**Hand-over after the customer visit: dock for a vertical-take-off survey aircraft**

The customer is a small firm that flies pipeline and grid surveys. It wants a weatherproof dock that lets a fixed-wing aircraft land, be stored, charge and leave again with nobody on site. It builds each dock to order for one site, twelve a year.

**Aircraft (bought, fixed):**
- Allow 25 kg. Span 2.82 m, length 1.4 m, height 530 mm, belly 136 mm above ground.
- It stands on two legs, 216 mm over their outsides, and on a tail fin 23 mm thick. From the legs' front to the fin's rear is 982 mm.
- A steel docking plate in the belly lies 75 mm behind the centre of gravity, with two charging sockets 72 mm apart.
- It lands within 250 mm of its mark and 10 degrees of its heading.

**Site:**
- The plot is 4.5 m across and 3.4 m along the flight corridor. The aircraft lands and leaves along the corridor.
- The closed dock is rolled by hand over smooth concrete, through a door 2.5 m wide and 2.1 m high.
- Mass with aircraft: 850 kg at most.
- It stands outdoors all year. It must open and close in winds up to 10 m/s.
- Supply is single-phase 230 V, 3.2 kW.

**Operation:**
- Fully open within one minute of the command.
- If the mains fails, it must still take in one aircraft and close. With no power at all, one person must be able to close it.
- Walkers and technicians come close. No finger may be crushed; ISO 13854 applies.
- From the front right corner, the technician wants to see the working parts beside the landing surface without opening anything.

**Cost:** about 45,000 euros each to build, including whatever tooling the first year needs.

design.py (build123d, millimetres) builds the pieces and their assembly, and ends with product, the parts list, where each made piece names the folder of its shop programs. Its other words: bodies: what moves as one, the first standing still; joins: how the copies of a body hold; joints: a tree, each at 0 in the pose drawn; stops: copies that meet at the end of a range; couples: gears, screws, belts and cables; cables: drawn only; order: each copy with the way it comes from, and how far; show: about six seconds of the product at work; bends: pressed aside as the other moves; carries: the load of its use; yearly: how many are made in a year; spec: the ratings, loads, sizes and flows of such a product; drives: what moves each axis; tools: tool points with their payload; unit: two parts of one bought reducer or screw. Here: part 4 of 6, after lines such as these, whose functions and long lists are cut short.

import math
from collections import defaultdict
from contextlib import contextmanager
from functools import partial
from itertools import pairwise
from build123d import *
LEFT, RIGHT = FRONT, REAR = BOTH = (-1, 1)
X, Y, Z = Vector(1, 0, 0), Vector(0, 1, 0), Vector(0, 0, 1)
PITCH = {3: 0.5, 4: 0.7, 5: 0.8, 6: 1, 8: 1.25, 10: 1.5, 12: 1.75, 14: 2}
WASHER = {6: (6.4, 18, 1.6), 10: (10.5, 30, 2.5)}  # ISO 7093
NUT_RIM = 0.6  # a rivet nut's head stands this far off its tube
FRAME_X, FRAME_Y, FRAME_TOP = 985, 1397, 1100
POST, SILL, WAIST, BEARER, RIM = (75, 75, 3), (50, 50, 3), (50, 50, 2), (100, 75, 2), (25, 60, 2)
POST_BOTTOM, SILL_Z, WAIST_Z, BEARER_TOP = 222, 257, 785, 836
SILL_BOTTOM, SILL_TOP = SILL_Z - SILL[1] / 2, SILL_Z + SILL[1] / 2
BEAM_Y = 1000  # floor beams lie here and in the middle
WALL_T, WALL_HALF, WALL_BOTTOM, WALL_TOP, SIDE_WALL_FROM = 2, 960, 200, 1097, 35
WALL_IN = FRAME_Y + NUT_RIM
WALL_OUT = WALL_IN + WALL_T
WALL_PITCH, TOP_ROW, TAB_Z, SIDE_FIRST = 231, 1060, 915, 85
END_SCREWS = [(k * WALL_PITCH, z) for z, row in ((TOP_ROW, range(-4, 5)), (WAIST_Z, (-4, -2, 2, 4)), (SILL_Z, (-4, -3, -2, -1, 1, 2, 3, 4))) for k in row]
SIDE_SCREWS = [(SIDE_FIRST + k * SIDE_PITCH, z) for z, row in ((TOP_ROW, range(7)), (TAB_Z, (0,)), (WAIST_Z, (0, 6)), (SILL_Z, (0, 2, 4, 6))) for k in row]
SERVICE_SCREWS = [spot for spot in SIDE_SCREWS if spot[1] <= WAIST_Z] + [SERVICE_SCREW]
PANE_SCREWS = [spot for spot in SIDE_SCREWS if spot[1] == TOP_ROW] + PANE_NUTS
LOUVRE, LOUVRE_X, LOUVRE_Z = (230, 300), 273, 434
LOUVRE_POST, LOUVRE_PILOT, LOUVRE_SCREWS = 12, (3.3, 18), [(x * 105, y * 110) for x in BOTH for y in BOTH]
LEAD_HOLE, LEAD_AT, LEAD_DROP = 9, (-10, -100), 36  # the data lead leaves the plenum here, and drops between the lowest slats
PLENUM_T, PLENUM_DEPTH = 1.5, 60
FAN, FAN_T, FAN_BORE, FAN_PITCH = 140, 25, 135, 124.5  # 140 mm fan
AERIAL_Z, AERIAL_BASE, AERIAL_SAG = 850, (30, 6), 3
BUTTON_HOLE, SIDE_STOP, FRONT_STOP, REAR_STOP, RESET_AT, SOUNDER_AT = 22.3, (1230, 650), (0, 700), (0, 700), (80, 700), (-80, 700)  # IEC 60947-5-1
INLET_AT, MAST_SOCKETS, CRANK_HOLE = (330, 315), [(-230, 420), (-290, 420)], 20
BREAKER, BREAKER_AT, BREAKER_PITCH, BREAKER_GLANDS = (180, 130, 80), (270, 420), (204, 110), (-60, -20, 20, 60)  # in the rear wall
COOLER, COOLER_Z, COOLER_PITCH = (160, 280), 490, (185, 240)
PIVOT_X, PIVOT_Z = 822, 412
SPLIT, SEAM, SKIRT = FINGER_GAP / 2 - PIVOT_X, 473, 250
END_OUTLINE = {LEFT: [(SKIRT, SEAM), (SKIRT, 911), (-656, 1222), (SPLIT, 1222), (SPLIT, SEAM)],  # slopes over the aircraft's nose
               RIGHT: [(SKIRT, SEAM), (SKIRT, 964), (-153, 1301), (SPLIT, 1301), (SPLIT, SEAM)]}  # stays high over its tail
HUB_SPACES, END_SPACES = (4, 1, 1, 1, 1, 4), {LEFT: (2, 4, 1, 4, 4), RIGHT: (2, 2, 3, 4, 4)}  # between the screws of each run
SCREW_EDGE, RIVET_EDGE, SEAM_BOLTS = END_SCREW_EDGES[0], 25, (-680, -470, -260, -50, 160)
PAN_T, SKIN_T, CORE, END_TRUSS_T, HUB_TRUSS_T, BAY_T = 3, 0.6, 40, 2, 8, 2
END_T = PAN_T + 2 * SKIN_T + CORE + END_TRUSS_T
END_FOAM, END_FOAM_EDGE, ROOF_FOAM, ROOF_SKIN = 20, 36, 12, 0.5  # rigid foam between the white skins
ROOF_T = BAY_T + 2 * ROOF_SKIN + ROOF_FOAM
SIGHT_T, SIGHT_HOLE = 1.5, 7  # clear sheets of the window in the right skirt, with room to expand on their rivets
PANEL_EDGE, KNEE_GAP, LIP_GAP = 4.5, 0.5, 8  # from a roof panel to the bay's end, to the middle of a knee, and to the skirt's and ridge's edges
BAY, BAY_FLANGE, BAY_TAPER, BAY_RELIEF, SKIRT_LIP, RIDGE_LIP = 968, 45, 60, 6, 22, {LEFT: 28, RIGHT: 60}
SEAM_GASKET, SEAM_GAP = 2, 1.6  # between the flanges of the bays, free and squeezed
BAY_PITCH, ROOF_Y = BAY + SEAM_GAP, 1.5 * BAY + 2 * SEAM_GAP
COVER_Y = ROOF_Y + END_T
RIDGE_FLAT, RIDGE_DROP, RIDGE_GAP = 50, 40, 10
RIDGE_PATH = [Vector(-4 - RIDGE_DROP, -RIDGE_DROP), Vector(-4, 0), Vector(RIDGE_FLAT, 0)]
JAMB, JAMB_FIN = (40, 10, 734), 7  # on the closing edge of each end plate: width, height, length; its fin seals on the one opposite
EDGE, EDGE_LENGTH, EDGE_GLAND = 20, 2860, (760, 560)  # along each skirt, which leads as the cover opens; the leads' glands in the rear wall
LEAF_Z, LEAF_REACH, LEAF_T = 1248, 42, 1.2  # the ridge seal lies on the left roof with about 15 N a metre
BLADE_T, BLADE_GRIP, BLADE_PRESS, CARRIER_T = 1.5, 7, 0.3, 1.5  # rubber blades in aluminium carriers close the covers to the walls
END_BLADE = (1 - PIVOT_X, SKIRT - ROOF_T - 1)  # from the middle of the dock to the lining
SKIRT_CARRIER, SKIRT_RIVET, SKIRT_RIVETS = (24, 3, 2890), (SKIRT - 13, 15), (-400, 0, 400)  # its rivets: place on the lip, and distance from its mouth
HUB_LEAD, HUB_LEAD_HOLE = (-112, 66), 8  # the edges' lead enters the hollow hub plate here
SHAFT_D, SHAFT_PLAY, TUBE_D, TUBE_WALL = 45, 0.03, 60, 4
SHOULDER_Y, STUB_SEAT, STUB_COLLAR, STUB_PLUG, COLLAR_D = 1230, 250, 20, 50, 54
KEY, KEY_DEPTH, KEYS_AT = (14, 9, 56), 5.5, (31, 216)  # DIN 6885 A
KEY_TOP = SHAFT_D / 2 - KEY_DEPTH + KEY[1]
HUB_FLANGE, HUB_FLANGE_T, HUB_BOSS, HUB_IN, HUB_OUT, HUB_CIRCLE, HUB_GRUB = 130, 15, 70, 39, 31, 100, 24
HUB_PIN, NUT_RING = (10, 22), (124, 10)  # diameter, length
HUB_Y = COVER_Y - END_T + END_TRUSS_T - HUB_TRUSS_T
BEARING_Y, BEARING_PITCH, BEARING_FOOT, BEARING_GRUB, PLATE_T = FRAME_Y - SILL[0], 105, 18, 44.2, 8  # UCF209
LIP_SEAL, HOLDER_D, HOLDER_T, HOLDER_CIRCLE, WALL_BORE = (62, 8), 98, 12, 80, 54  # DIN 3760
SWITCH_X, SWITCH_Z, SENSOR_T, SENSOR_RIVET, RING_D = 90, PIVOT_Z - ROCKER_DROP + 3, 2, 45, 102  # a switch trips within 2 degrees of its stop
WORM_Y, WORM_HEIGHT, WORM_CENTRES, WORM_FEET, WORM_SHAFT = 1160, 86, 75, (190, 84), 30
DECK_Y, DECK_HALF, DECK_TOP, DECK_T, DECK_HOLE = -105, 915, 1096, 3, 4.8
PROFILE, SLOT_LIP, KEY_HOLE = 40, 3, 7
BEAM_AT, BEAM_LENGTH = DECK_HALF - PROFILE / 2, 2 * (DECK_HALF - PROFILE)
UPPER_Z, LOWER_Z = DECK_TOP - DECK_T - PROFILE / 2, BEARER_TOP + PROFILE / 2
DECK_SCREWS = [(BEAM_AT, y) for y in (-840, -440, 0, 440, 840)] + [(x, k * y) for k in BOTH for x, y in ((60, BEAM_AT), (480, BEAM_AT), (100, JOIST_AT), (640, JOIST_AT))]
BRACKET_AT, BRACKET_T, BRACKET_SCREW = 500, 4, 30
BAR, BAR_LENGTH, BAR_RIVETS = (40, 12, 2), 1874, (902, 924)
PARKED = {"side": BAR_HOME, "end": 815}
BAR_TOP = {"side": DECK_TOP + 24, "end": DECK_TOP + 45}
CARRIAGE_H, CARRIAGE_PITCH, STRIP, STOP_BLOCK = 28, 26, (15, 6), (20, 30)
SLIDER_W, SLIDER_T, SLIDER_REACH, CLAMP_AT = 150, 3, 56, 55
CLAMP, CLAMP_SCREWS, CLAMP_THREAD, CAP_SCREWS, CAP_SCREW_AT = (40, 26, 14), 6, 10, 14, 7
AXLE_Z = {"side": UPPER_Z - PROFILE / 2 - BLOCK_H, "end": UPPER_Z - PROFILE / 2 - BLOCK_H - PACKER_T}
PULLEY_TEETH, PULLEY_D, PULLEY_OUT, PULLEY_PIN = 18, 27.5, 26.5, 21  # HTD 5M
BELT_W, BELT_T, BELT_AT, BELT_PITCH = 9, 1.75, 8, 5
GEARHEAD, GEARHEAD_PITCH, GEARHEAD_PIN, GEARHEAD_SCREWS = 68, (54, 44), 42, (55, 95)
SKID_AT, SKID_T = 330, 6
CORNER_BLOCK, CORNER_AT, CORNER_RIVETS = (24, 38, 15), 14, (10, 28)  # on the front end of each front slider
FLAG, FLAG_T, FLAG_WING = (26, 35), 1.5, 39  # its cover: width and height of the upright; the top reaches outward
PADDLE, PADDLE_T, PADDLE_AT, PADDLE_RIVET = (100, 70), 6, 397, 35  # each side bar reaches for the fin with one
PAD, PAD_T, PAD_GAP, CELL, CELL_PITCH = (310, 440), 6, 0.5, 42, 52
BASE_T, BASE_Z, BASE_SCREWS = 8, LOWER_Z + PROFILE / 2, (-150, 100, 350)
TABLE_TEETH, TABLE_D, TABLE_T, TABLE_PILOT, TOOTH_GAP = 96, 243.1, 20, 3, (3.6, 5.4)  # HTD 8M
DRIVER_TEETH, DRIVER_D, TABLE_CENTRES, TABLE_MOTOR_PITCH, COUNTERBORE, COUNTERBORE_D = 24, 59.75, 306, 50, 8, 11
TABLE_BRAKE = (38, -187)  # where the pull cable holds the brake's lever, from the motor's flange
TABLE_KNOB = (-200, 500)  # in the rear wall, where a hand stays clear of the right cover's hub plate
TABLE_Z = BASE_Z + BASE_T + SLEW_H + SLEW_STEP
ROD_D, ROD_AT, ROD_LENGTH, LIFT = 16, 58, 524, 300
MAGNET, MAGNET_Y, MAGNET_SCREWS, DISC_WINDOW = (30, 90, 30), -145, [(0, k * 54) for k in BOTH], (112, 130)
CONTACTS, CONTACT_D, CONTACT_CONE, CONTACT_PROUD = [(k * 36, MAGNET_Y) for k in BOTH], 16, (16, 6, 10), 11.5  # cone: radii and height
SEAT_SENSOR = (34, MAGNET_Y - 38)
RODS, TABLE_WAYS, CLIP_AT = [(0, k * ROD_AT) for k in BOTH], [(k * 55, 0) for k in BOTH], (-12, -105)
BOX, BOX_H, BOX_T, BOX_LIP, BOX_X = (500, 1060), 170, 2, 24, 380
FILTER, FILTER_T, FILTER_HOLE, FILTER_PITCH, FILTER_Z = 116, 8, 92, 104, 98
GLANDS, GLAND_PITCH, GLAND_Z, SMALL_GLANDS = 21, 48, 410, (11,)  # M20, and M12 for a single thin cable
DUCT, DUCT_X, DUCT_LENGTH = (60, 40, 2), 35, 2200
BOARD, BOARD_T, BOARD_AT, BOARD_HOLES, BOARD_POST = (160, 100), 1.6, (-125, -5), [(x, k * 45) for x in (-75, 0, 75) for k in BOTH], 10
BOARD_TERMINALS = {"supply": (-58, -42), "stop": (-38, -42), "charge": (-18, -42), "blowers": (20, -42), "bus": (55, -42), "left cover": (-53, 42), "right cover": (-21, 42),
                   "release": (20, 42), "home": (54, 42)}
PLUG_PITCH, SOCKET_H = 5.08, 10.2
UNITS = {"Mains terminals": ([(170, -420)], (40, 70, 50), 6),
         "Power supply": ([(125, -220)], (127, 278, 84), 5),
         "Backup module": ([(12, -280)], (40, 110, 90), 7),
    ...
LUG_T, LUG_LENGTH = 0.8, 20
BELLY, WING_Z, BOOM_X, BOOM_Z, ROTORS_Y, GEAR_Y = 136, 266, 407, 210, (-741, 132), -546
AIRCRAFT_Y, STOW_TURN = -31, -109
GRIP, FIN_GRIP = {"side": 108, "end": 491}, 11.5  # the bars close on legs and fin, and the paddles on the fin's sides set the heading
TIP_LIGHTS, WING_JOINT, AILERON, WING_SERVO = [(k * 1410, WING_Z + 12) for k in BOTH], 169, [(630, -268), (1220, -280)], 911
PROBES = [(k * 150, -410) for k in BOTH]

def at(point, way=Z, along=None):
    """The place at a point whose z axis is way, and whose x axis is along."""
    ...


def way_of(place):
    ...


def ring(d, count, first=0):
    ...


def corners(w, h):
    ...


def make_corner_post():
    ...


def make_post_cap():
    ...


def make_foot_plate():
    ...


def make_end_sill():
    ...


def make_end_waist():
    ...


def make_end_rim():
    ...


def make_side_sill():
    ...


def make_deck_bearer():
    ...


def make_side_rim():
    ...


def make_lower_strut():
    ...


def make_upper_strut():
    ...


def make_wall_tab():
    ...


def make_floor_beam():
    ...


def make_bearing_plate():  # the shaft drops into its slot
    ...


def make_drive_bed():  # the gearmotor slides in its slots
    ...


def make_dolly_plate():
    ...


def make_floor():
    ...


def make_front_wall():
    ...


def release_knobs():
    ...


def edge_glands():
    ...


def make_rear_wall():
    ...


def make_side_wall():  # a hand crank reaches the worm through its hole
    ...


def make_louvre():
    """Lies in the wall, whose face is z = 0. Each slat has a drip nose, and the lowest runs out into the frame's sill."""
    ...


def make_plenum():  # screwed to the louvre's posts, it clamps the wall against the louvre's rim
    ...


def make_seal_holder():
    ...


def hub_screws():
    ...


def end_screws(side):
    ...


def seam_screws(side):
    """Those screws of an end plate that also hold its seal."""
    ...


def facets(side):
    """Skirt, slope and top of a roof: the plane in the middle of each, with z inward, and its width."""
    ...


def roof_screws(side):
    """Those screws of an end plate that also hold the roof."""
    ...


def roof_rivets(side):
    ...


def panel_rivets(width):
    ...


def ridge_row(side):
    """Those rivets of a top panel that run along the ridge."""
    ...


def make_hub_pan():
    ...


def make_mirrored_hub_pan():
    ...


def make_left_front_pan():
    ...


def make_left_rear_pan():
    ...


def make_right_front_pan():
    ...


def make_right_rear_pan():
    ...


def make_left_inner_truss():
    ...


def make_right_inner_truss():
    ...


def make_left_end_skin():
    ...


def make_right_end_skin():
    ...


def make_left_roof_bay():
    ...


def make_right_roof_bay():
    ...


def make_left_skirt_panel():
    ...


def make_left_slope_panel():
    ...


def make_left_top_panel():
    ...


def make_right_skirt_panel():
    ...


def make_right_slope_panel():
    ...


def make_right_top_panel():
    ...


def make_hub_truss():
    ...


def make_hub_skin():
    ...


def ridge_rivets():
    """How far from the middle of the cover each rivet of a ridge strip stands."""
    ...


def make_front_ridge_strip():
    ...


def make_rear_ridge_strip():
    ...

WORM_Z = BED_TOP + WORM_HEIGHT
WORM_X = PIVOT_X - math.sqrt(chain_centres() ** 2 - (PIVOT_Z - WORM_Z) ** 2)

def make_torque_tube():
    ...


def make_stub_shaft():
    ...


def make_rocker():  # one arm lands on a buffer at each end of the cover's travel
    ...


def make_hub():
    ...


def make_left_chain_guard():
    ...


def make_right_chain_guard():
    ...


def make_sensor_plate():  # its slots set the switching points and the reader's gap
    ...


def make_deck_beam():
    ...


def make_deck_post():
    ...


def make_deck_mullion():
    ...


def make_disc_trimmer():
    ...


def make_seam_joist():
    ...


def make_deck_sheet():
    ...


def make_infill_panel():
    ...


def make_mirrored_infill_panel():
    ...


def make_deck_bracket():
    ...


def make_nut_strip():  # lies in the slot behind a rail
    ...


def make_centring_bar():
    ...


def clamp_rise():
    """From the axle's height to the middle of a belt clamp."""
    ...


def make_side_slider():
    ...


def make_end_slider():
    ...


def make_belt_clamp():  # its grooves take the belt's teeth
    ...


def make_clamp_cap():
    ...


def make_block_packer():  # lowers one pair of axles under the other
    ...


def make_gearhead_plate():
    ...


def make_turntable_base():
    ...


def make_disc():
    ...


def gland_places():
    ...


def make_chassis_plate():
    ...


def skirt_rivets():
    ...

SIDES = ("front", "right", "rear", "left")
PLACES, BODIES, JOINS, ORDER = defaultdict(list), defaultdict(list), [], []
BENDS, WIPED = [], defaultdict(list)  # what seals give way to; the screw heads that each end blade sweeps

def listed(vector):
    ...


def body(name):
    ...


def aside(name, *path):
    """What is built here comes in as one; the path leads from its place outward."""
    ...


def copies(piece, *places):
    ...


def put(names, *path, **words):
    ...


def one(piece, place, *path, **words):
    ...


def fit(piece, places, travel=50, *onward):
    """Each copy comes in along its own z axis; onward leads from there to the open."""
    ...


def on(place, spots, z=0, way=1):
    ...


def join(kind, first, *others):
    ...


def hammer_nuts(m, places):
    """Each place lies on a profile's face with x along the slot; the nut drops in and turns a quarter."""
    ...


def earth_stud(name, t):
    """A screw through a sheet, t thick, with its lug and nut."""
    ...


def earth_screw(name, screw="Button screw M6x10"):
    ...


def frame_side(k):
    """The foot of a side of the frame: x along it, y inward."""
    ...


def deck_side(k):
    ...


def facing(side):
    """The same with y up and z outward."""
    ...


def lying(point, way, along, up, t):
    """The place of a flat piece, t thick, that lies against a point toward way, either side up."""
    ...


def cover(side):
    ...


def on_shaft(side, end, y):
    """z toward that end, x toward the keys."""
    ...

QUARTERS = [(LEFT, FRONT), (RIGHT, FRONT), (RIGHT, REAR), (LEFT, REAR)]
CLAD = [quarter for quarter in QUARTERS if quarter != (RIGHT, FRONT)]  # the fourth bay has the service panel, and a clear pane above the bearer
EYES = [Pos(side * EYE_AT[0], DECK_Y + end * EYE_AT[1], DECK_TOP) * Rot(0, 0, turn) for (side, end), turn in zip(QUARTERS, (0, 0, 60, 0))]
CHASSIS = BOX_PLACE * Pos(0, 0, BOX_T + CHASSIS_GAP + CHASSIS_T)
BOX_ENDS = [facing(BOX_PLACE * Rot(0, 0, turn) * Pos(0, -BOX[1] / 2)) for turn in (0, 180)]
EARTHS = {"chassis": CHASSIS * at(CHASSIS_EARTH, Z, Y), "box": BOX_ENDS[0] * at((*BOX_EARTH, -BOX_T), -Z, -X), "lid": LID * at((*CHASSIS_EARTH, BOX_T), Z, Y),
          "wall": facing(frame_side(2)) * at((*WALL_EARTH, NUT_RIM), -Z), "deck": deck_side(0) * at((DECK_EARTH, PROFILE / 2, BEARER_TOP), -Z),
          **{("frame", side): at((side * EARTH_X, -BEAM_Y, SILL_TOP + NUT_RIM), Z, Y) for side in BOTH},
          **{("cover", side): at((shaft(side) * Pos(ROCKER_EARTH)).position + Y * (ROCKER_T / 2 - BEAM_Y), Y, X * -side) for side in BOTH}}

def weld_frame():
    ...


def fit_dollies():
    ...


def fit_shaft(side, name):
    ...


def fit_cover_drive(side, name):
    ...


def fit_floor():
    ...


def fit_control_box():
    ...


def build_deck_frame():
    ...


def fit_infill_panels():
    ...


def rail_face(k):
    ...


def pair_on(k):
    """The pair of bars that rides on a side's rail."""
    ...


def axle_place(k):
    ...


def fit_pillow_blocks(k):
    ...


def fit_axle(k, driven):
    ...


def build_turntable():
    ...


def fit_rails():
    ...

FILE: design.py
def fit_bar(k):
    """The right and rear bars hang on the belts' upper runs, the others on the lower runs."""
    pair, run = pair_on(k + 1), 1 if k in (1, 2) else -1
    drop, middle = AXLE_Z[pair] - UPPER_Z, deck_side(k) * Pos(0, DECK_HALF - PARKED[pair], BAR_TOP[pair] - BAR[1] / 2)
    with body(f"{SIDES[k]} bar"):
        for way in BOTH:
            face = rail_face(k - way) * Pos(way * PARKED[pair], 0, CARRIAGE_H)
            clamp = face * at((-way * CLAMP_AT, drop + run * (PULLEY_D / 2 + BELT_T), 0), Y * run, X * run)
            with aside(f"{SIDES[k]} bar's {SIDES[(k - way) % 4]} slider", way_of(face) * 80):
                one("Belt clamp", clamp)
                fit("Clamp cap", [clamp])
                fit("Cap screw M4x10", on(clamp, [(x * CAP_SCREWS, CAP_SCREW_AT) for x in BOTH], SLIDER_T))
                one(f"{pair.title()} slider", face * Rot(-90, 0, 0), way_of(face) * 80)
                fit("Cap screw M4x10", on(face, [(x * CLAMP_SCREWS - way * CLAMP_AT, drop + run * clamp_rise()) for x in BOTH], SLIDER_T))
            fit("Cap screw M4x8", on(face, corners(CARRIAGE_PITCH, CARRIAGE_PITCH), SLIDER_T))
        if pair == "side":
            paddle = middle * Pos(run * PADDLE_AT, 0, -BAR[1] / 2 - PADDLE_T)
            with aside(f"{SIDES[k]} bar with paddle", middle.y_axis.direction * 120, Z * 80):
                one("Centring bar", middle)
                fit("Fin paddle", [paddle], -30)
                fit("Paddle rivet", on(paddle, [(way * PADDLE_RIVET, 0) for way in BOTH], 0, -1))
        else:
            bar = one("Centring bar", middle, middle.y_axis.direction * 120, Z * 80)
            join("glue", bar, *fit("Skid", on(middle, [(way * SKID_AT, 0) for way in BOTH], -BAR[1] / 2), -10))
        fit("Bar rivet", on(middle, [(way * x, 0) for x in BAR_RIVETS for way in BOTH], BAR[1] / 2 + SLIDER_T))
        for side, flag in zip(BOTH, ("Mirrored slider flag", "Slider flag")) if k == 0 else ():
            corner = middle * Pos(side * (DECK_HALF + CARRIAGE_H - CORNER_AT), -SLIDER_W / 2, BAR[1] / 2 + SLIDER_T)
            fit("Corner block", [corner])
            fit(flag, [corner * Pos(0, 0, CORNER_BLOCK[2])])
            fit("Corner rivet", on(corner, [(0, y) for y in CORNER_RIVETS], CORNER_BLOCK[2] + FLAG_T))


def fit_deck():
    brackets = [at((side * DECK_HALF, end * BRACKET_AT, BEARER_TOP + NUT_RIM), Y * -side, X * side) for side, end in QUARTERS]
    with aside("deck", Z * 600):
        build_deck_frame()
        hammer_nuts(6, [EARTHS["deck"]])
        earth_screw("deck")
        for k in range(4):
            fit_pillow_blocks(k)
        fit_infill_panels()
        for k in range(4):
            fit_axle(k, driven=k > 1)
        build_turntable()
        halves = [Pos(0, DECK_Y, DECK_TOP - DECK_T) * Rot(0, 0, turn) for turn in (0, 180)]
        screws = [half * Pos(x, y) * Rot(0, 0, 90 * (x == BEAM_AT)) for half in halves for x, y in DECK_SCREWS]
        hammer_nuts(4, screws)
        fit("Deck sheet", halves)
        fit("Countersunk screw M4x12", [place * Pos(0, 0, DECK_T) for place in screws])
        fit_rails()
        for k in (1, 3, 0, 2):
            fit_bar(k)
        for number, eye in enumerate(EYES, 1):  # they hoist the deck alone
            fixed = copies("Eye base", eye)
            with body(f"lifting ring {number}"):
                put(fixed + copies("Eye ring", eye), Z * 60)
        fit("Washer M10", [eye * at((0, 0, -DECK_T - PROFILE), -Z) for eye in EYES], 280)
        fit("Lock nut M10", [eye * at((0, 0, -DECK_T - PROFILE - WASHER[10][2]), -Z) for eye in EYES], 280)
        seats = [place * at((0, PROFILE / 2 - NUT_RIM, 0), X, Z) for place in brackets]
        hammer_nuts(6, seats)
        for bracket, seat in zip(brackets, seats):
            one("Deck bracket", bracket, way_of(seat) * 60)
        fit("Button screw M6x12", [seat * Pos(0, 0, BRACKET_T) for seat in seats])
    fit("Button screw M6x16", [place * at((BRACKET_SCREW, BRACKET_T, 0), Y) for place in brackets])


def fit_front_fittings(face):
    for side, name in COVERS:
        middle = face * Pos(side * LOUVRE_X, LOUVRE_Z)
        fit("Louvre", [middle * Pos(0, 0, WALL_T)], 100)
        with aside(f"{name} blower", Y * 100):
            one("Plenum", middle * Pos(0, 0, -PLENUM_DEPTH))
            fan = middle * Pos(0, 0, -PLENUM_DEPTH - FAN_T)
            put(copies("Fan frame", fan) + copies("Fan rotor", fan), Y * 30)
            fit("Cap screw M4x35", on(middle, corners(FAN_PITCH, FAN_PITCH), PLENUM_T - PLENUM_DEPTH), 100)
            fit("Lock nut M4", on(fan, corners(FAN_PITCH, FAN_PITCH), 0, -1))
            if side == RIGHT:
                fit("Grommet", on(middle, [LEAD_AT], -PLENUM_DEPTH, -1))
        fit("Louvre screw", on(middle, LOUVRE_SCREWS, -PLENUM_DEPTH, -1))
    aerial = face * Pos(0, AERIAL_Z, WALL_T)
    join("glue", *put(copies("Aerial base", aerial) + copies("Aerial", aerial), way_of(face) * 50))
    fit("Thin nut M16", on(face, [(0, AERIAL_Z)], 0, -1))
    fit_stop_button(face * Pos(*FRONT_STOP, WALL_T))


def fit_stop_button(place):
    put(copies("Stop body", place) + copies("Stop head", place), way_of(place) * 100)
    fit("Stop nut", [place * at((0, 0, -WALL_T), -Z)], 100)


def fit_rear_fittings(face):
    fit("Cooler", on(face, [(0, COOLER_Z)]), -80)
    fit("Button screw M6x12", on(face * Pos(0, COOLER_Z), corners(*COOLER_PITCH), WALL_T))
    fit("Breaker", on(face, [BREAKER_AT]), -80)
    fit("Button screw M6x12", on(face * Pos(BREAKER_AT), corners(*BREAKER_PITCH), WALL_T))
    fit_stop_button(face * Pos(*REAR_STOP, WALL_T))
    for piece, spots, nut in (("Reset button", [RESET_AT], "Stop nut"), ("Sounder", [SOUNDER_AT], "Stop nut"), ("Release knob", release_knobs() + [TABLE_KNOB], "Thin nut M16"),
                              ("Antenna socket", MAST_SOCKETS[:1], "Thin nut M16"), ("Weather socket", MAST_SOCKETS[1:], "Thin nut M16")):
        fit(piece, on(face, spots, WALL_T))
        fit(nut, on(face, spots, 0, -1), 100)
    fit("Mains inlet", on(face, [INLET_AT], WALL_T))
    fit("Gland nut", on(face, [INLET_AT], 0, -1))
    fit("Small gland", on(face, edge_glands(), WALL_T))
    fit("Small gland nut", on(face, edge_glands(), 0, -1))
    earth_stud("wall", WALL_T)


def fit_walls():
    for k, fittings in ((0, fit_front_fittings), (2, fit_rear_fittings)):
        face = facing(frame_side(k)) * Pos(0, 0, NUT_RIM)
        holders = on(face, [(side * PIVOT_X, PIVOT_Z) for side in BOTH], -HOLDER_T)
        for holder in holders:
            with aside(f"shaft seal {len(PLACES['Lip seal']) + 1}", way_of(face) * 200):
                join("press", one("Seal holder", holder), *fit("Lip seal", [holder * Pos(0, 0, HOLDER_T - LIP_SEAL[1] - 1)]))
        with aside(f"{SIDES[k]} wall", way_of(face) * 200):
            one(f"{SIDES[k].title()} wall", face)
            fittings(face)
        screws = fit("Button screw M6x16", on(face, END_SCREWS, WALL_T))
        for side in BOTH:
            WIPED[side, k - 1] += [screw for screw, (x, z) in zip(screws, END_SCREWS) if z == TOP_ROW and side * (1 - k) * x > 0]
        washers = [place for holder in holders for place in on(holder, ring(HOLDER_CIRCLE, 3, 90), HOLDER_T + WALL_T)]
        fit("Washer M6", washers)
        fit("Button screw M6x16", [place * Pos(0, 0, WASHER[6][2]) for place in washers])
    for side, end in QUARTERS:
        fit_side_wall(side, end)


def fit_side_wall(side, end):
    def outside(y, z):
        return at((side * (FRAME_X + NUT_RIM + WALL_T), end * y, z), X * side)

    place, clad = lying((side * (FRAME_X + NUT_RIM), 0, 0), X * side, Y * end, Z, WALL_T), (side, end) in CLAD
    piece = "Side wall" if end == REAR else "Front side wall" if clad else "Service panel"
    with aside(f"{piece.lower()} {len(PLACES[piece]) + 1}", X * side * 150):
        one(piece, place)
        if end == REAR:
            fit("Crank plug", [outside(WORM_Y, WORM_Z + WORM_CENTRES)])
        else:
            fit_stop_button(outside(*SIDE_STOP))
    fit("Button screw M6x16", [outside(*spot) for spot in (SIDE_SCREWS if clad else SERVICE_SCREWS)])
    if not clad:
        one("Service pane", place, X * side * 150)
        fit("Washer M6", [outside(*spot) for spot in PANE_SCREWS])
        fit("Button screw M6x16", [outside(*spot) * Pos(0, 0, WASHER[6][2]) for spot in PANE_SCREWS])


def end_layer(side, end, depth, t=0):
    """The place of a sheet, t thick, so deep under the outer face of an end plate."""
    way = -side * end
    return cover(side) * Pos(0, 0, way * (COVER_Y - depth) - t * (way > 0))


def fit_end_plate(side, end, name):
    """A sandwich of pan, two skins on standoffs with foam between, and inner truss; returns the screws that wait for the roof."""
    way, title, inward, layer = -side * end, name.title(), Y * -end * 80, partial(end_layer, side, end)
    hub, spots = on_shaft(side, end, HUB_Y) * Rot(180, 0, 0), hub_screws() + end_screws(side)
    waiting = end_screws(side)[1:sum(END_SPACES[side][:3]) + 1]
    fit("Shaft key", [on_shaft(side, end, SHOULDER_Y) * at((SHAFT_D / 2 - KEY_DEPTH, 0, KEYS_AT[1]), X, Z)])
    with aside(f"{name} {SIDES[1 + end]} end plate", Y * end * 120):
        outer = one(f"{title} {SIDES[1 + end]} pan", layer(0))
        one("Hub pan" if side == end else "Mirrored hub pan", layer(0), inward)
        _, skin = put(copies("Hub skin", layer(PAN_T, SKIN_T)) + copies(f"{title} end skin", layer(PAN_T, SKIN_T)), inward)
        fit("Button screw M6x16", [layer(END_T / 2) * at((u, SEAM + PAN_T, 0), Y) for u in SEAM_BOLTS], 30)
        fit("Lock nut M6", [layer(END_T / 2) * at((u, SEAM - PAN_T, 0), -Y) for u in SEAM_BOLTS], 20)
        fit("Standoff", on(layer(PAN_T + SKIN_T), spots, 0, -way))
        fit("Button screw M6x16", on(layer(0), spots, 0, way))
        join("glue", skin, one(f"{title} end core", layer(PAN_T + SKIN_T, END_FOAM), inward))
        inner = layer(PAN_T + SKIN_T + CORE, SKIN_T)
        put(copies("Hub skin", inner) + copies(f"{title} end skin", inner), inward)
        one(f"{title} inner truss", layer(END_T - END_TRUSS_T, END_TRUSS_T), inward)
        with aside(f"{name} {SIDES[1 + end]} hub", inward):
            one("Hub truss", layer(END_T - END_TRUSS_T, HUB_TRUSS_T))
            join("press", one("Hub", hub, inward), *fit("Hub pin", on(hub, ring(HUB_CIRCLE, 2), HUB_FLANGE_T - HUB_PIN[1])))
            one("Nut ring", hub * Pos(0, 0, -HUB_TRUSS_T - NUT_RING[1]), -inward)
            fit("Bolt M10x35", on(hub, ring(HUB_CIRCLE, 6, 30), HUB_FLANGE_T))
        fit("Button screw M6x20", on(layer(COVER_Y - HUB_Y), hub_screws(), 0, -way))
        fit("Button screw M6x16", on(layer(END_T), [spot for spot in end_screws(side) if spot not in waiting + seam_screws(side)], 0, -way))
        if end == REAR:
            fit("Hub grommet", on(layer(COVER_Y - HUB_Y), [HUB_LEAD], 0, -way))
        jamb = layer(END_T - JAMB[0] / 2) * at((SPLIT, (SEAM + END_OUTLINE[LEFT][3][1]) / 2, 0), Y)
        join("glue", outer, one("Jamb edge", jamb, jamb.x_axis.direction * -50))
    fit("Set screw M8x10", [hub * at((KEY_TOP + 10, 0, HUB_GRUB), X)])
    under_roof = roof_screws(side)
    return on(layer(END_T + SEAM_GAP + BAY_T), under_roof, 0, -way) + on(layer(END_T), [spot for spot in waiting if spot not in under_roof], 0, -way)


def fit_roof_bay(side, name, k):
    """Each panel is a skin, a core and a lining, bonded and riveted through; the outer bays bring the gaskets. Returns the bay."""
    title, middle = name.title(), cover(side) * Pos(0, 0, k * BAY_PITCH)
    with aside(f"{name} roof bay {k + 2}", middle.y_axis.direction * 900):
        bay = one(f"{title} roof bay", middle)
        for facet, (plane, width) in zip(("skirt", "slope", "top"), facets(side)):
            face, ridge = middle * plane.location, ridge_row(side) if facet == "top" else []
            kind, t = ("Clear", SIGHT_T) if (side, k, facet) == (RIGHT, 1, "skirt") else (title, ROOF_SKIN)  # a window opposite the service pane
            (skin,), (core,), (lining,) = (fit(f"{kind} {facet} {layer}", [face * Pos(0, 0, depth)])
                                           for layer, depth in (("panel", BAY_T), ("core", BAY_T + t), ("panel", ROOF_T - t)))
            join("glue", bay, skin)  # bedded all round in MS polymer
            join("glue", core, skin, lining)
            if side == RIGHT and k == 0:
                ridge = [(x, y) for x, y in ridge if abs(y) > RIDGE_GAP]
            fit("Panel rivet", on(face, [spot for spot in panel_rivets(width) if spot not in ridge], 0, -1))
        gaskets = [one(f"{title} seam gasket", middle * Pos(0, 0, z), way_of(middle) * math.copysign(20, z)) for z in (-BAY / 2 - SEAM_GASKET, BAY / 2) if k]
        join("glue", bay, *gaskets)
        if side == LEFT:
            fit("Ridge flange", [face * Pos(0, 0, ROOF_T)])
            fit("Ridge rivet", on(face, ridge, 0, -1))
    return bay


def fit_seals(side, trough):
    frame = cover(side)
    mouth, away = frame * Pos(SKIRT_RIVET[0] - SKIRT_RIVET[1], SEAM), trough[-1]
    put(copies("Skirt carrier", mouth) + copies("Skirt blade", mouth), away)
    fit("Long rivet", on(mouth * Plane.XZ.location, skirt_rivets(), SKIRT_CARRIER[1]))
    (first, row), *_, (last, _) = seam_screws(side)
    for end in BOTH:
        face, inward = end_layer(side, end, END_T), side * end
        carrier, leaf = (face * at((u, row, 0), Z * inward, X * inward) for u in ((first + last) / 2, sum(END_BLADE) / 2))
        _, blade = put(copies("End carrier", carrier) + copies("End blade", leaf), Y * -end * 20, away)
        fit("Button screw M6x16", on(face, seam_screws(side), inward * CARRIER_T, inward), trough[0], away)
        BENDS.extend([blade, copy] for copy in WIPED[side, end])


def fit_cover(side, name):
    frame, up, outward = cover(side), cover(side).y_axis.direction, cover(side).x_axis.direction
    with body(f"{name} cover"):
        screws = [place for end in BOTH for place in fit_end_plate(side, end, name)]
        bays = [fit_roof_bay(side, name, k) for k in (-1, 1, 0)]
        trough = (80, outward * -15 - up * 150, outward * -1200)
        fit("Button screw M6x16", screws, *trough)
        for k in BOTH:
            fit("End rivet", on(frame, roof_rivets(side), k * (ROOF_Y - SEAM_GAP - BAY_T), -k), *trough)
            fit("Seam rivet", on(frame, roof_screws(side) + roof_rivets(side), k * (BAY / 2 - BAY_T), -k), *trough)
        join("glue", one("Safety edge", frame * Pos(SKIRT, SEAM + EDGE / 2) * Rot(0, 0, 180), outward * 80), *bays)
        fit_seals(side, trough)
        if side == RIGHT:
            edge, (tip, knee, _) = frame * Pos(END_OUTLINE[RIGHT][3]), RIDGE_PATH
            join("glue", one("Ridge seal", frame * Pos(SPLIT, LEAF_Z), outward * -80), *bays)
            strips = put(copies("Front ridge strip", edge) + copies("Rear ridge strip", edge), up * 80)
            fit("Ridge rivet", [edge * at((RIVET_EDGE, BAY_T, k * y), Y) for k in BOTH for y in ridge_rivets()])
            join("glue", one("Ridge tape", edge, up * 80), *strips)
            bulb = edge * at(tip, Z, tip - knee) * Pos(0, -BAY_T / 2)
            join("glue", one("Ridge edge", bulb, bulb.x_axis.direction * 60), *strips)


def land_aircraft():
    deck = Pos(0, AIRCRAFT_Y, DECK_TOP)
    rotors = [deck * Pos(side * BOOM_X, y, BOOM_Z) * Rot(0, 0, turn) for side in BOTH for y, turn in zip(ROTORS_Y, (-6, 6))]
    with body("aircraft"):
        whole = [name for piece in ("Airframe", "Landing gear", "Parachute lid", "Round hatch", "Satellite aerial", "Nose camera", "Pusher") for name in copies(piece, deck)]
        whole += copies("Speed probe", *on(deck, PROBES)) + copies("Rotor boom", *on(deck, [(side * BOOM_X, 0) for side in BOTH]))
        whole += copies("Tip light", *(deck * Pos(x, 0, z) for x, z in TIP_LIGHTS))
        put(whole + copies("Motor mount", *rotors) + copies("Lift rotor", *rotors), Z * 500)


COVERS = ((LEFT, "left"), (RIGHT, "right"))

weld_frame()
for each in COVERS:
    fit_shaft(*each)
for each in COVERS:
    fit_cover_drive(*each)
fit_floor()
fit_dollies()
fit_control_box()
fit_deck()
fit_walls()
for each in COVERS:
    fit_cover(*each)
land_aircraft()


# Cables
# A cable of several cores is drawn to one terminal of its group, and plugs and ties are left off

CABLES = []


def cable(d, finish, *route):
    """A cable through points on the frame, or (body, point), with its corners rounded."""
    stops = [stop if isinstance(stop, tuple) and isinstance(stop[0], str) else ("frame", stop) for stop in route]
    stops = [(carrier, Vector(point)) for carrier, point in stops]
    through = [[stops[0][0], listed(stops[0][1]), listed((stops[1][1] - stops[0][1]).normalized())]]
    for (_, before), (carrier, corner), (_, after) in zip(stops, stops[1:], stops[2:]):
        come, go = corner - before, after - corner
        reach = min(4 * d, 0.45 * come.length, 0.45 * go.length)
        come, go = come.normalized(), go.normalized()
        through += [[carrier, listed(corner - come * reach), listed(come)], [carrier, listed(corner + go * reach), listed(go)]]
    CABLES.append({"d": d, "finish": finish, "through": through + [[stops[-1][0], listed(stops[-1][1]), listed((stops[-1][1] - stops[-2][1]).normalized())]]})


def terminal(unit, pole, number=1):
    """number is the copy of a unit, or the pin of a socket on the board."""
    if unit == "Interlock board":
        return (CHASSIS * Pos(BOARD_AT) * Pos(*BOARD_TERMINALS[pole], BOARD_POST + BOARD_T) * Pos((number - 1.5) * PLUG_PITCH, 0, SOCKET_H)).position
    spots, (w, _, h), poles = UNITS[unit]
    return (CHASSIS * Pos(spots[number - 1]) * Pos(8 - w / 2, (pole - (poles - 1) / 2) * 10, h)).position


def lug(name, beyond=0, rise=0):
    """The mouth of an earth lug, or a point beyond it."""
    return (EARTHS[name] * Pos(LUG_LENGTH + beyond, 0, 2.7 + rise)).position


def link(d, finish, first, second):
    """A wire inside the control box."""
    a, b, z = terminal(*first), terminal(*second), GLAND_Z + 12 + len(CABLES) % 4 * 5
    cable(d, finish, a, (a.X, a.Y, z), (b.X, b.Y, z), b)


def feed(d, finish, source, gland, duct, *route, shift=0):
    """From a terminal out through a gland, along the power (right) or signal (left) duct, and on along a route."""
    start, y, wall = terminal(*source), gland_places()[gland] - BEAM_Y / 2 + shift, BOX_X - BOX[0] / 2
    lane, low = duct * DUCT_X + (len(CABLES) % 5 - 2) * 9, SILL_TOP + 12 + len(CABLES) % 3 * 8
    leave = Vector(route[0]).Y
    inside = [start, (start.X, start.Y, GLAND_Z + 22), (wall + 45, y, GLAND_Z)]
    along = [(lane, y, low), (lane, leave, low), (lane, leave, Vector(route[0]).Z)] if abs(leave - y) > 80 else []
    cable(d, finish, *inside, (lane, y, GLAND_Z), *along, *route)


def wire_edges(side, name, finish):
    """The lead loops round the rear hub, and branches to the skirt and, inside the hub plate and behind the ridge's lip, to the closing edges, which lie in series."""
    def along(*points):
        return [(f"{name} cover", (cover(side) * Pos(u, v, -side * y)).position) for u, v, y in points]

    gland, tied, jamb, top = Vector(side * EDGE_GLAND[0], WALL_OUT, EDGE_GLAND[1]), HUB_Y - 6, SPLIT - JAMB[1] / 2, END_OUTLINE[side][3][1]
    fork, hollow = (*HUB_LEAD, HUB_Y - 25), ROOF_Y + JAMB[0] / 2
    low, high = ((SEAM + END_OUTLINE[LEFT][3][1] + k * JAMB[2]) / 2 for k in BOTH)
    feed(3.5, finish, ("Edge relay", 2 + (side == RIGHT)), 18, LEFT, (side * 125, 1068, 328), (side * 140, BEARING_Y - 70, 315), (side * 300, BEARING_Y - 5, 335), (side * 390, BEARING_Y - 5, 335),
         (side * 700, BEARING_Y - 5, gland.Z), gland - Y * 45, gland + Y * 38, gland + Vector(side * 70, 30, 30),
         *along(fork, (*HUB_LEAD, hollow), (-700, SEAM - 22, hollow), (jamb, SEAM - 5, hollow), (jamb, low, hollow)), shift=side * 2)
    foot = (SKIRT + EDGE / 2, SEAM + EDGE / 2)
    cable(3.5, finish, *along(fork, (40, 110, tied), (foot[0], SEAM - 50, tied), (*foot, tied), (*foot, EDGE_LENGTH / 2)))
    channel, beside = SPLIT + (BAY_T + LIP_GAP) / 2, ROOF_Y - 2.5
    half = [(jamb, high - 45, ROOF_Y), (jamb, high - 45, beside - 8), (channel, high - 32, beside), (channel, top - 11, beside)]
    cable(3.5, finish, *along(*half, *((u, v, -y) for u, v, y in half[::-1])))
    if side == RIGHT:
        cable(3.5, finish, *along(*((u, v, hollow) for u, v in ((jamb, high), (jamb, top - 49), (SPLIT - RIDGE_DROP - 2, top - 49)))))

def wire_up():
    black, red, blue, grey, orange, earth = (f"{colour} plastic" for colour in ("black", "red", "blue", "grey", "orange", "green"))
    board, drivers = "Interlock board", [("Cover driver", 1), ("Cover driver", 2), ("Servo driver", 1), ("Servo driver", 2), ("Servo driver", 3), ("Stepper driver", 1)]
    for pole, colour in enumerate((red, blue, earth)):
        link(3, colour, ("Mains terminals", 3 + pole), ("Power supply", pole))
        link(3, colour, ("Power supply", pole), ("Charger", pole))
    bar = terminal("Mains terminals", 2)
    for name in ("chassis", "box", "lid"):
        turn = lug(name, 25)
        cable(3, earth, bar, bar + Z * 40, (turn.X, bar.Y + 30, bar.Z + 40), turn, lug(name))
    for pole, colour in enumerate((red, black)):
        link(4, colour, ("Power supply", 3 + pole), ("Backup module", pole))
        link(4, colour, ("Backup module", 2 + pole), ("Battery", pole))
        link(4, colour, ("Backup module", 4 + pole), ("Fuse block", pole))
        link(4, colour, ("Fuse block", 2 + pole), ("Contactor", pole))
        link(4, colour, ("Contactor", 2 + pole), ("Contactor", pole, 3))
        link(4, colour, ("Contactor", 2 + pole, 3), (drivers[0][0], pole))
        for (first, a), (second, b) in pairwise(drivers):
            link(4, colour, (first, pole, a), (second, pole, b))
        link(3, colour, ("Fuse block", 4 + pole), ("Converter", pole))
        for load in (("Computer", pole), ("Safety relay", pole), ("Edge relay", pole), (board, "supply", 1 + pole)):
            link(2, colour, ("Converter", 2 + pole), load)
        start, fan = terminal("Converter", 2 + pole), (BOX_ENDS[1] * Pos(10 * pole, FILTER_Z + FILTER_HOLE / 2 - 3, -45)).position
        cable(2, colour, start, (start.X, start.Y, fan.Z), fan - Y * 40, fan)
    for (first, a), (second, b) in pairwise(drivers):
        link(3, grey, (first, 8, a), (second, 8, b))
    link(3, grey, (board, "bus"), (drivers[0][0], 8))
    link(3, grey, (board, "bus"), ("Computer", 7))
    link(3, grey, (drivers[-1][0], 8), ("Charger", 5))
    charging = [(("Charger", 3), ("Fuse block", 8)), (("Fuse block", 9), ("Contactor", 0, 2)), (("Contactor", 1, 2), ("Charger", 4))]
    drive_coil = [(("Converter", 2), ("Safety relay", 5)), (("Safety relay", 6), ("Contactor", 4)), (("Contactor", 5), ("Converter", 3))]
    second_coil = [(("Safety relay", 11), ("Contactor", 4, 3)), (("Contactor", 5, 3), ("Converter", 3))]
    feedback = [(("Converter", 2), ("Contactor", 6)), (("Contactor", 7), ("Contactor", 6, 3)), (("Contactor", 7, 3), ("Safety relay", 12))]
    directions = [(("Edge relay", 4 + way), ("Cover driver", 6 + way, number)) for way in (0, 1) for number in (1, 2)]
    charge_coil = [((board, "charge", 1), ("Safety relay", 7)), (("Safety relay", 8), ("Contactor", 4, 2)), (("Contactor", 5, 2), (board, "charge", 2))]
    stop_signal = [((board, "stop", 1), ("Safety relay", 9)), (("Safety relay", 10), (board, "stop", 2))]
    for d, circuit in ((4, charging), (2, drive_coil), (2, second_coil), (2, feedback), (2, directions), (2, charge_coil), (2, stop_signal)):
        for ends in circuit:
            link(d, black if ends is circuit[-1] else red, *ends)

    rear, behind, under = WALL_OUT, BEARING_Y - 60, LOWER_Z - 50
    to_box, to_backup, to_heater, to_inlet = (Vector(-BREAKER_AT[0] - x, WALL_IN - BREAKER[2], BREAKER_AT[1]) for x in BREAKER_GLANDS)
    cable(9, black, (-INLET_AT[0], rear - 20, INLET_AT[1]), (-INLET_AT[0], to_inlet.Y - 80, INLET_AT[1]), to_inlet - Y * 80, to_inlet)
    feed(9, black, ("Mains terminals", 0), 0, RIGHT, (-90, 1060, 340), (-110, 1060, 340), (-110, to_box.Y - 80, 340), to_box - Y * 80, to_box)
    feed(4, grey, ("Backup module", 6), 3, RIGHT, (-80, 1080, 330), (-80, 1215, 325), (to_backup.X, 1215, 325), (to_backup.X, 1215, to_backup.Z), to_backup)
    cable(7, black, to_heater, to_heater - Y * 60, (to_heater.X, to_heater.Y - 60, 300), (DUCT_X, to_heater.Y - 60, 300), (DUCT_X, -120, 300), (DUCT_X, -120, 360), (-120, -120, 360),
          (150 - BOX_X, -120, 305), (150 - BOX_X, -30, 305))
    for k, (source, (x, z), depth) in enumerate(((("Safety relay", 4), RESET_AT, 30), (("Safety relay", 3), REAR_STOP, 47), (("Computer", 6), SOUNDER_AT, 30))):
        feed(4, grey, source, 19, LEFT, (8 * k - 8, 1090, 400), (8 * k - 8, 1090, z), (-x, 1250, z), (-x, rear - depth, z), shift=3.2 * (k - 1))
    for way, pole, (x, z) in zip(BOTH, (5, 2), MAST_SOCKETS):
        feed(5, black, ("Computer", pole), 20, LEFT, (90 + 4 * way, 1095, 345), (90 + 4 * way, 1225, 345), (-x, 1260, z), (-x, rear - 20, z), shift=2.6 * way)
    for x, z in release_knobs():
        cable(5, black, (x, rear - 20, z), (x, WORM_Y + 4, z))  # pull cable to the brake's lever
    lead = (LOUVRE_X + LEAD_AT[0], LOUVRE_Z + LEAD_AT[1])
    feed(6, black, ("Computer", 3), 1, LEFT, (lead[0], -1080, 335), (lead[0], -1250, lead[1]), (lead[0], LEAD_DROP - WALL_OUT, lead[1]),
         (lead[0], -WALL_OUT - 26, lead[1] - LEAD_DROP - 26), (lead[0] + 8, -WALL_OUT - 30, 220),
         (lead[0] + 72, -WALL_OUT - 10, 160), (lead[0] + 100, -WALL_OUT + 300, 3), (lead[0] + 100, -WALL_OUT + 520, 3))
    feed(6, black, ("Computer", 4), 2, LEFT, (0, -1090, AERIAL_Z), (0, -1200, AERIAL_Z), (0, 12 - WALL_OUT, AERIAL_Z))
    for number, (side, name) in enumerate(COVERS, 1):
        socket = Vector(side * (WORM_X - 305), WORM_Y, WORM_Z + WORM_CENTRES - 48)
        feed(9, orange, ("Cover driver", 4, number), 11 + number, RIGHT, (socket.X, 1040, 335), (socket.X, socket.Y, 335), socket)
        tails = [(side * PIVOT_X + k * SWITCH_X, -BEAM_Y - SILL[0] / 2 - 40, SWITCH_Z) for k in BOTH] + [(side * PIVOT_X, -BEAM_Y - SILL[0] / 2 - SENSOR_T - 16, PIVOT_Z - RING_D / 2 - 10)]
        for k, (x, y, z) in enumerate(tails):
            feed(3, grey, (board, f"{name} cover"), 5 + number, LEFT, (x, -1110 - 6 * k, 330), (x, -1110 - 6 * k, z), (x, y, z), shift=3.2 * (k - 1))
        button = Vector(side * (FRAME_X + NUT_RIM + WALL_T - 47), -SIDE_STOP[0], SIDE_STOP[1])
        feed(4, grey, ("Safety relay", 2), 5, LEFT, (side * 90, -1075, 330), (side * 90, button.Y, button.Z), button, shift=side * 3.2)
        fan = (side * LOUVRE_X - side * (FAN - 1) / 2, PLENUM_DEPTH + FAN_T / 2 - WALL_IN, LOUVRE_Z)
        feed(3, black, (board, "blowers"), 8, LEFT, (side * 120, -1070, 330), (side * 120, fan[1], LOUVRE_Z), fan, shift=side * 2)
    for k, way in ((0, 1), (1, -1)):
        switch = (rail_face(k) * Pos(way * BEAM_AT, -14, 12)).position
        front = DECK_Y - DECK_HALF - 40
        feed(3, grey, (board, "home"), 9, LEFT, (100, front, LOWER_Z), (switch.X, front, LOWER_Z), (switch.X, switch.Y, LOWER_Z + 60), switch, shift=way * 2)
    feed(7, black, ("Fuse block", 7), 4, RIGHT, (80, 1085, 330), (70, 1200, 330), (70, 1240, COOLER_Z), (70, WALL_IN - 80, COOLER_Z))
    for number, k in ((1, 3), (2, 2)):
        socket = (axle_place(k) * Pos(0, -34, -GEARHEAD / 2 - 90)).position
        feed(7, orange, ("Servo driver", 4, number), 13 + number, RIGHT, (-120, 200 * number, under), (socket.X, socket.Y, under), socket)
    socket = Vector(TABLE_CENTRES, DECK_Y - 35, BASE_Z - 155)
    feed(7, orange, ("Servo driver", 4, 3), 16, RIGHT, (40, -150, 500), (socket.X, -260, 560), (socket.X, -260, socket.Z), socket)
    below, above = DECK_TOP - ROD_LENGTH - 70, TABLE_Z + TABLE_T + 50
    (left_way, _), (right_way, _) = TABLE_WAYS
    feed(6, orange, ("Stepper driver", 4), 17, RIGHT, (0, DECK_Y, below - 40), *(("turntable", (x, DECK_Y, z)) for x, z in ((right_way, below + 20), (right_way, above), (28.5, above))))

    # The pad's cable has two cores for the contacts, two for the magnet and three for the seat sensor; its spiral stretches with the lift
    r, turns, low, high = 24, 9, TABLE_Z + TABLE_T + 5.4, DECK_TOP - 60
    coil = Vector(0, DECK_Y + MAGNET_Y, low + 6)
    way = [(left_way, 0, below + 20), (left_way, 0, low + 40), (-40, -55, low + 20), (-r, CLIP_AT[1] + 20, low), (-r, CLIP_AT[1] - 20, low), (-r, MAGNET_Y, coil.Z)]
    feed(8, orange, ("Contactor", 2, 2), 10, RIGHT, (-8, DECK_Y - 10, below - 40), *(("turntable", (x, DECK_Y + y, z)) for x, y, z in way))
    for k in range(1, 4 * turns + 1):
        point = coil + (-X * r).rotate(Axis.Z, 90 * k) + Z * (high - coil.Z) * k / (4 * turns)
        CABLES[-1]["through"].append(["pad" if k > 2 * turns else "turntable", listed(point), listed((-Y).rotate(Axis.Z, 90 * k))])
    for (x, y), z, d, colour in ((CONTACTS[0], -30, 4, red), (CONTACTS[1], -30, 4, black), ((0, MAGNET_Y - 30), PAD_T - MAGNET[2], 3, grey)):
        cable(d, colour, *(("pad", spot) for spot in (point, point - Y * 40, (x, DECK_Y + y, high + 8), (x, DECK_Y + y, DECK_TOP + PAD_GAP + z))))
    tail = Vector(SEAT_SENSOR[0], DECK_Y + SEAT_SENSOR[1], DECK_TOP + PAD_GAP + PAD_T - 58)
    cable(3, grey, *(("pad", spot) for spot in (point, point - Y * 40, tail - Z * 25, tail)))
    sheath = Vector(BOX_X - BOX[0] / 2 + 20, gland_places()[10] - BEAM_Y / 2, GLAND_Z)
    for d, colour, core in ((4, black, ("Contactor", 3, 2)), (2, red, (board, "release", 1)), (2, black, (board, "release", 2)), (2, grey, ("Stepper driver", 6))):
        start = terminal(*core)
        cable(d, colour, start, (start.X, start.Y, GLAND_Z), sheath + X * 30, sheath)

    for side, name in COVERS:
        wire_edges(side, name, blue)

    # Earth leads outside the box
    frames = [("frame", side) for side in BOTH]
    feed(4, earth, ("Mains terminals", 5), 11, RIGHT, (-120, 70 - BEAM_Y, 335), lug(frames[0], 50), lug(frames[0]))
    cable(4, earth, lug(frames[0]), lug(frames[0], 70), lug("deck", 30, 120), lug("deck", 30), lug("deck"))
    inlet = Vector(-INLET_AT[0], rear - 20, INLET_AT[1] + 6)
    cable(3, earth, inlet, inlet - Y * 25, lug("wall", 25, 30), lug("wall", 25), lug("wall"))
    for fixed, (side, name) in zip(frames, COVERS):
        strap = [(f"{name} cover", lug(("cover", side), *offset)) for offset in ((50, 25), (20, 0), (0, 0))]
        cable(4, earth, lug(fixed), lug(fixed, 40), lug(fixed, 110, 100), *strap)

    link(3, red, ("Power supply", 3), ("Fuse block", 6))  # feeds the cooler's fuse ahead of the backup module, so that the cooler stops with the mains
    x, z = FRONT_STOP
    feed(4, grey, ("Safety relay", 2), 5, LEFT, (x + 10, -1082, 400), (x + 10, -1082, z), (x, -1250, z), (x, 47 - rear, z))
    x, z = -TABLE_KNOB[0], TABLE_KNOB[1]
    lever_x, lever_z = TABLE_CENTRES + TABLE_BRAKE[0], BASE_Z + TABLE_BRAKE[1]
    cable(5, black, (x, rear - 20, z), (x, rear - 100, z), (lever_x, 600, lever_z), (lever_x, DECK_Y + 4, lever_z))  # pull cable to the lever of the turntable's brake


wire_up()


STEEL, SHEET, PLATE, STAINLESS, ACETAL = "mild steel S235", "aluminium 5052-H32", "aluminium 6061-T6", "stainless steel 304", "acetal (POM)"
BLUE, WHITE, PALE, BLACK, BRIGHT, ZINC = "#1238a8 paint", "white paint", "#dfe3e6 paint", "black paint", "aluminium", "zinc steel"
BLUE_RUBBER, FOAM = BLUE.replace("paint", "rubber"), "#e8e4d0 plastic"
PANEL_RIVET = "load-spreading blind rivet 4.8 x 30 for sandwich panels, dome, sealed, aluminium, grip 12 to 19"
SKIRT_SEAL = "door sweep, EPDM blade 60 x 1.5 in a straight aluminium carrier, 2890 long"
END_SEAL = "door sweep, EPDM blade 49 x 1.5 in an angled aluminium carrier, 1052 long"
BLADE_AERIAL = "blade aerial, panel mount M16"
GEARMOTOR = "servo gearmotor 48 V 200 W 6 A 3000 rpm, IP66, with encoder and spring brake with release lever, planetary 20:1 on worm gearbox size 75, 60:1, with crank socket"
BAR_GEARMOTOR = "servo gearmotor 48 V 100 W 3 A, IP66, with encoder, right-angle gearbox 10:1, hollow shaft 12"
TABLE_GEARMOTOR = "servo gearmotor 48 V 100 W 3 A, IP66, with multi-turn absolute encoder and spring brake with release lever, planetary gearbox 80:1"
LIFT_ACTUATOR = "closed-loop stepper motor NEMA 23, 48 V 4 A 2 N m, IP65, with multi-turn absolute encoder, self-locking lead screw Tr12 x 3 and flange nut"
AIRCRAFT = "fixed-wing VTOL aircraft, span 2820, ready to fly"


def made(folder, material, finish, *threads):
    return {"folder": folder, "material": material, "finish": finish, **({"threads": list(threads)} if threads else {})}


def bought(name, material, finish, grams, *threads, **words):
    return {"bought": name, "material": material, "finish": finish, "grams": grams, **({"threads": list(threads)} if threads else {}), **words}


def standard(name):
    return {"bought": name, "finish": "stainless steel"}


def thread(d, z0, z1, spot=(0, 0), pitch=None, male=False):
    return {"male": male, "d": d, "pitch": pitch or PITCH[d], "from": [*spot, z0], "to": [*spot, z1]}


def cross_thread(d, way, r0, r1, z):
    return {"male": False, "d": d, "pitch": PITCH[d], "from": listed(way * r1 + Z * z), "to": listed(way * r0 + Z * z)}


def joint(name, kind, carrier, point, axis, **words):
    return {"name": name, "type": kind, "on": carrier, "moves": name, "at": listed(point), "axis": listed(axis), **words}


def of(name, piece, number=0):
    """A copy of a piece in the body of that name."""
    return [copy for copy in BODIES[name] if copy.rsplit("-", 1)[0] == piece][number]


def belt_couples(k):
    """The motor turns axle k; its belts turn the opposite axle and draw the two bars toward each other."""
    near, far, belt, turn = SIDES[k], SIDES[k - 2], f"Bar belt-{(k + 1) % 4 + 1}", 360 / (BELT_PITCH * PULLEY_TEETH)
    pulley = of(f"{near} axle", "Bar pulley")
    return [{"follows": f"{near} axle", "drive": f"{near} bar", "ratio": turn, "between": [pulley, of(f"{near} bar", "Belt clamp")], "belt": belt},
            {"follows": f"{far} axle", "drive": f"{near} axle", "between": [of(f"{far} axle", "Bar pulley", 1), pulley], "belt": belt},
            {"follows": f"{far} bar", "drive": f"{near} axle", "ratio": 1 / turn, "between": [of(f"{far} bar", "Belt clamp", 1), pulley], "belt": belt}]


FOLDED = {f"lifting ring {k + 1}": 90 for k in range(len(EYES))}  # folded by hand once, before the dock first runs
PICK_UP = BELLY - PAD_GAP - PAD_T  # the pad rises so far before it bears the aircraft
CENTRED = {pair: PARKED[pair] - BAR[0] / 2 - GRIP[pair] for pair in GRIP}
STOWED = {"pad": PICK_UP + 2, "aircraft": -PICK_UP, "turntable": STOW_TURN}

if __name__ == "__main__":
    assembly = Compound(children=[
        *[place * part for part in [make_corner_post()] for place in PLACES["Corner post"]],  # Corner post
        *[place * part for part in [make_post_cap()] for place in PLACES["Post cap"]],  # Post cap
        *[place * part for part in [make_foot_plate()] for place in PLACES["Foot plate"]],  # Foot plate
        *[place * part for part in [make_end_sill()] for place in PLACES["End sill"]],  # End sill
        *[place * part for part in [make_end_waist()] for place in PLACES["End waist"]],  # End waist
        *[place * part for part in [make_end_rim()] for place in PLACES["End rim"]],  # End rim
        *[place * part for part in [make_side_sill()] for place in PLACES["Side sill"]],  # Side sill
        *[place * part for part in [make_deck_bearer()] for place in PLACES["Deck bearer"]],  # Deck bearer
        *[place * part for part in [make_side_rim()] for place in PLACES["Side rim"]],  # Side rim
        *[place * part for part in [make_lower_strut()] for place in PLACES["Lower strut"]],  # Lower strut
        *[place * part for part in [make_upper_strut()] for place in PLACES["Upper strut"]],  # Upper strut
        *[place * part for part in [make_wall_tab()] for place in PLACES["Wall tab"]],  # Wall tab
        *[place * part for part in [make_floor_beam()] for place in PLACES["Floor beam"]],  # Floor beam
        *[place * part for part in [make_bearing_plate()] for place in PLACES["Bearing plate"]],  # Bearing plate
        *[place * part for part in [make_drive_bed()] for place in PLACES["Drive bed"]],  # Drive bed
        *[place * part for part in [make_dolly_plate()] for place in PLACES["Dolly plate"]],  # Dolly plate
        *[place * part for part in [make_floor()] for place in PLACES["Floor"]],  # Floor
        *[place * part for part in [make_front_wall()] for place in PLACES["Front wall"]],  # Front wall
        *[place * part for part in [make_rear_wall()] for place in PLACES["Rear wall"]],  # Rear wall
        *[place * part for part in [make_side_wall()] for place in PLACES["Side wall"]],  # Side wall
        *[place * part for part in [make_louvre()] for place in PLACES["Louvre"]],  # Louvre
        *[place * part for part in [make_plenum()] for place in PLACES["Plenum"]],  # Plenum
        *[place * part for part in [make_seal_holder()] for place in PLACES["Seal holder"]],  # Seal holder
        *[place * part for part in [make_hub_pan()] for place in PLACES["Hub pan"]],  # Hub pan
        *[place * part for part in [make_mirrored_hub_pan()] for place in PLACES["Mirrored hub pan"]],  # Mirrored hub pan
        *[place * part for part in [make_left_front_pan()] for place in PLACES["Left front pan"]],  # Left front pan
        *[place * part for part in [make_left_rear_pan()] for place in PLACES["Left rear pan"]],  # Left rear pan
        *[place * part for part in [make_right_front_pan()] for place in PLACES["Right front pan"]],  # Right front pan
        *[place * part for part in [make_right_rear_pan()] for place in PLACES["Right rear pan"]],  # Right rear pan
        *[place * part for part in [make_hub_truss()] for place in PLACES["Hub truss"]],  # Hub truss
        *[place * part for part in [make_left_inner_truss()] for place in PLACES["Left inner truss"]],  # Left inner truss
        *[place * part for part in [make_right_inner_truss()] for place in PLACES["Right inner truss"]],  # Right inner truss
        *[place * part for part in [make_left_roof_bay()] for place in PLACES["Left roof bay"]],  # Left roof bay
        *[place * part for part in [make_right_roof_bay()] for place in PLACES["Right roof bay"]],  # Right roof bay
        *[place * part for part in [make_front_ridge_strip()] for place in PLACES["Front ridge strip"]],  # Front ridge strip
        *[place * part for part in [make_rear_ridge_strip()] for place in PLACES["Rear ridge strip"]],  # Rear ridge strip
        *[place * part for part in [make_hub_skin()] for place in PLACES["Hub skin"]],  # Hub skin
        *[place * part for part in [make_left_end_skin()] for place in PLACES["Left end skin"]],  # Left end skin
        *[place * part for part in [make_right_end_skin()] for place in PLACES["Right end skin"]],  # Right end skin
        *[place * part for part in [make_left_skirt_panel()] for place in PLACES["Left skirt panel"]],  # Left skirt panel
        *[place * part for part in [make_left_slope_panel()] for place in PLACES["Left slope panel"]],  # Left slope panel
        *[place * part for part in [make_left_top_panel()] for place in PLACES["Left top panel"]],  # Left top panel
        *[place * part for part in [make_right_skirt_panel()] for place in PLACES["Right skirt panel"]],  # Right skirt panel
        *[place * part for part in [make_right_slope_panel()] for place in PLACES["Right slope panel"]],  # Right slope panel
        *[place * part for part in [make_right_top_panel()] for place in PLACES["Right top panel"]],  # Right top panel
        *[place * part for part in [make_torque_tube()] for place in PLACES["Torque tube"]],  # Torque tube
        *[place * part for part in [make_stub_shaft()] for place in PLACES["Stub shaft"]],  # Stub shaft
        *[place * part for part in [make_rocker()] for place in PLACES["Rocker"]],  # Rocker
        *[place * part for part in [make_hub()] for place in PLACES["Hub"]],  # Hub
        *[place * part for part in [make_left_chain_guard()] for place in PLACES["Left chain guard"]],  # Left chain guard
        *[place * part for part in [make_right_chain_guard()] for place in PLACES["Right chain guard"]],  # Right chain guard
        *[place * part for part in [make_sensor_plate()] for place in PLACES["Sensor plate"]],  # Sensor plate
        *[place * part for part in [make_deck_beam()] for place in PLACES["Deck beam"]],  # Deck beam
        *[place * part for part in [make_deck_post()] for place in PLACES["Deck post"]],  # Deck post
        *[place * part for part in [make_deck_mullion()] for place in PLACES["Deck mullion"]],  # Deck mullion
        *[place * part for part in [make_disc_trimmer()] for place in PLACES["Disc trimmer"]],  # Disc trimmer
        *[place * part for part in [make_seam_joist()] for place in PLACES["Seam joist"]],  # Seam joist
        *[place * part for part in [make_deck_sheet()] for place in PLACES["Deck sheet"]],  # Deck sheet
        *[place * part for part in [make_infill_panel()] for place in PLACES["Infill panel"]],  # Infill panel
        *[place * part for part in [make_mirrored_infill_panel()] for place in PLACES["Mirrored infill panel"]],  # Mirrored infill panel
        *[place * part for part in [make_disc()] for place in PLACES["Disc"]],  # Disc
        *[place * part for part in [make_deck_bracket()] for place in PLACES["Deck bracket"]],  # Deck bracket
        *[place * part for part in [make_side_slider()] for place in PLACES["Side slider"]],  # Side slider
        *[place * part for part in [make_end_slider()] for place in PLACES["End slider"]],  # End slider
        *[place * part for part in [make_clamp_cap()] for place in PLACES["Clamp cap"]],  # Clamp cap
        *[place * part for part in [make_gearhead_plate()] for place in PLACES["Gearhead plate"]],  # Gearhead plate
        *[place * part for part in [make_chassis_plate()] for place in PLACES["Chassis plate"]],  # Chassis plate
        *[place * part for part in [make_centring_bar()] for place in PLACES["Centring bar"]],  # Centring bar
        *[place * part for part in [make_nut_strip()] for place in PLACES["Nut strip"]],  # Nut strip
        *[place * part for part in [make_belt_clamp()] for place in PLACES["Belt clamp"]],  # Belt clamp
        *[place * part for part in [make_block_packer()] for place in PLACES["Block packer"]],  # Block packer
        *[place * part for part in [make_turntable_base()] for place in PLACES["Turntable base"]],  # Turntable base
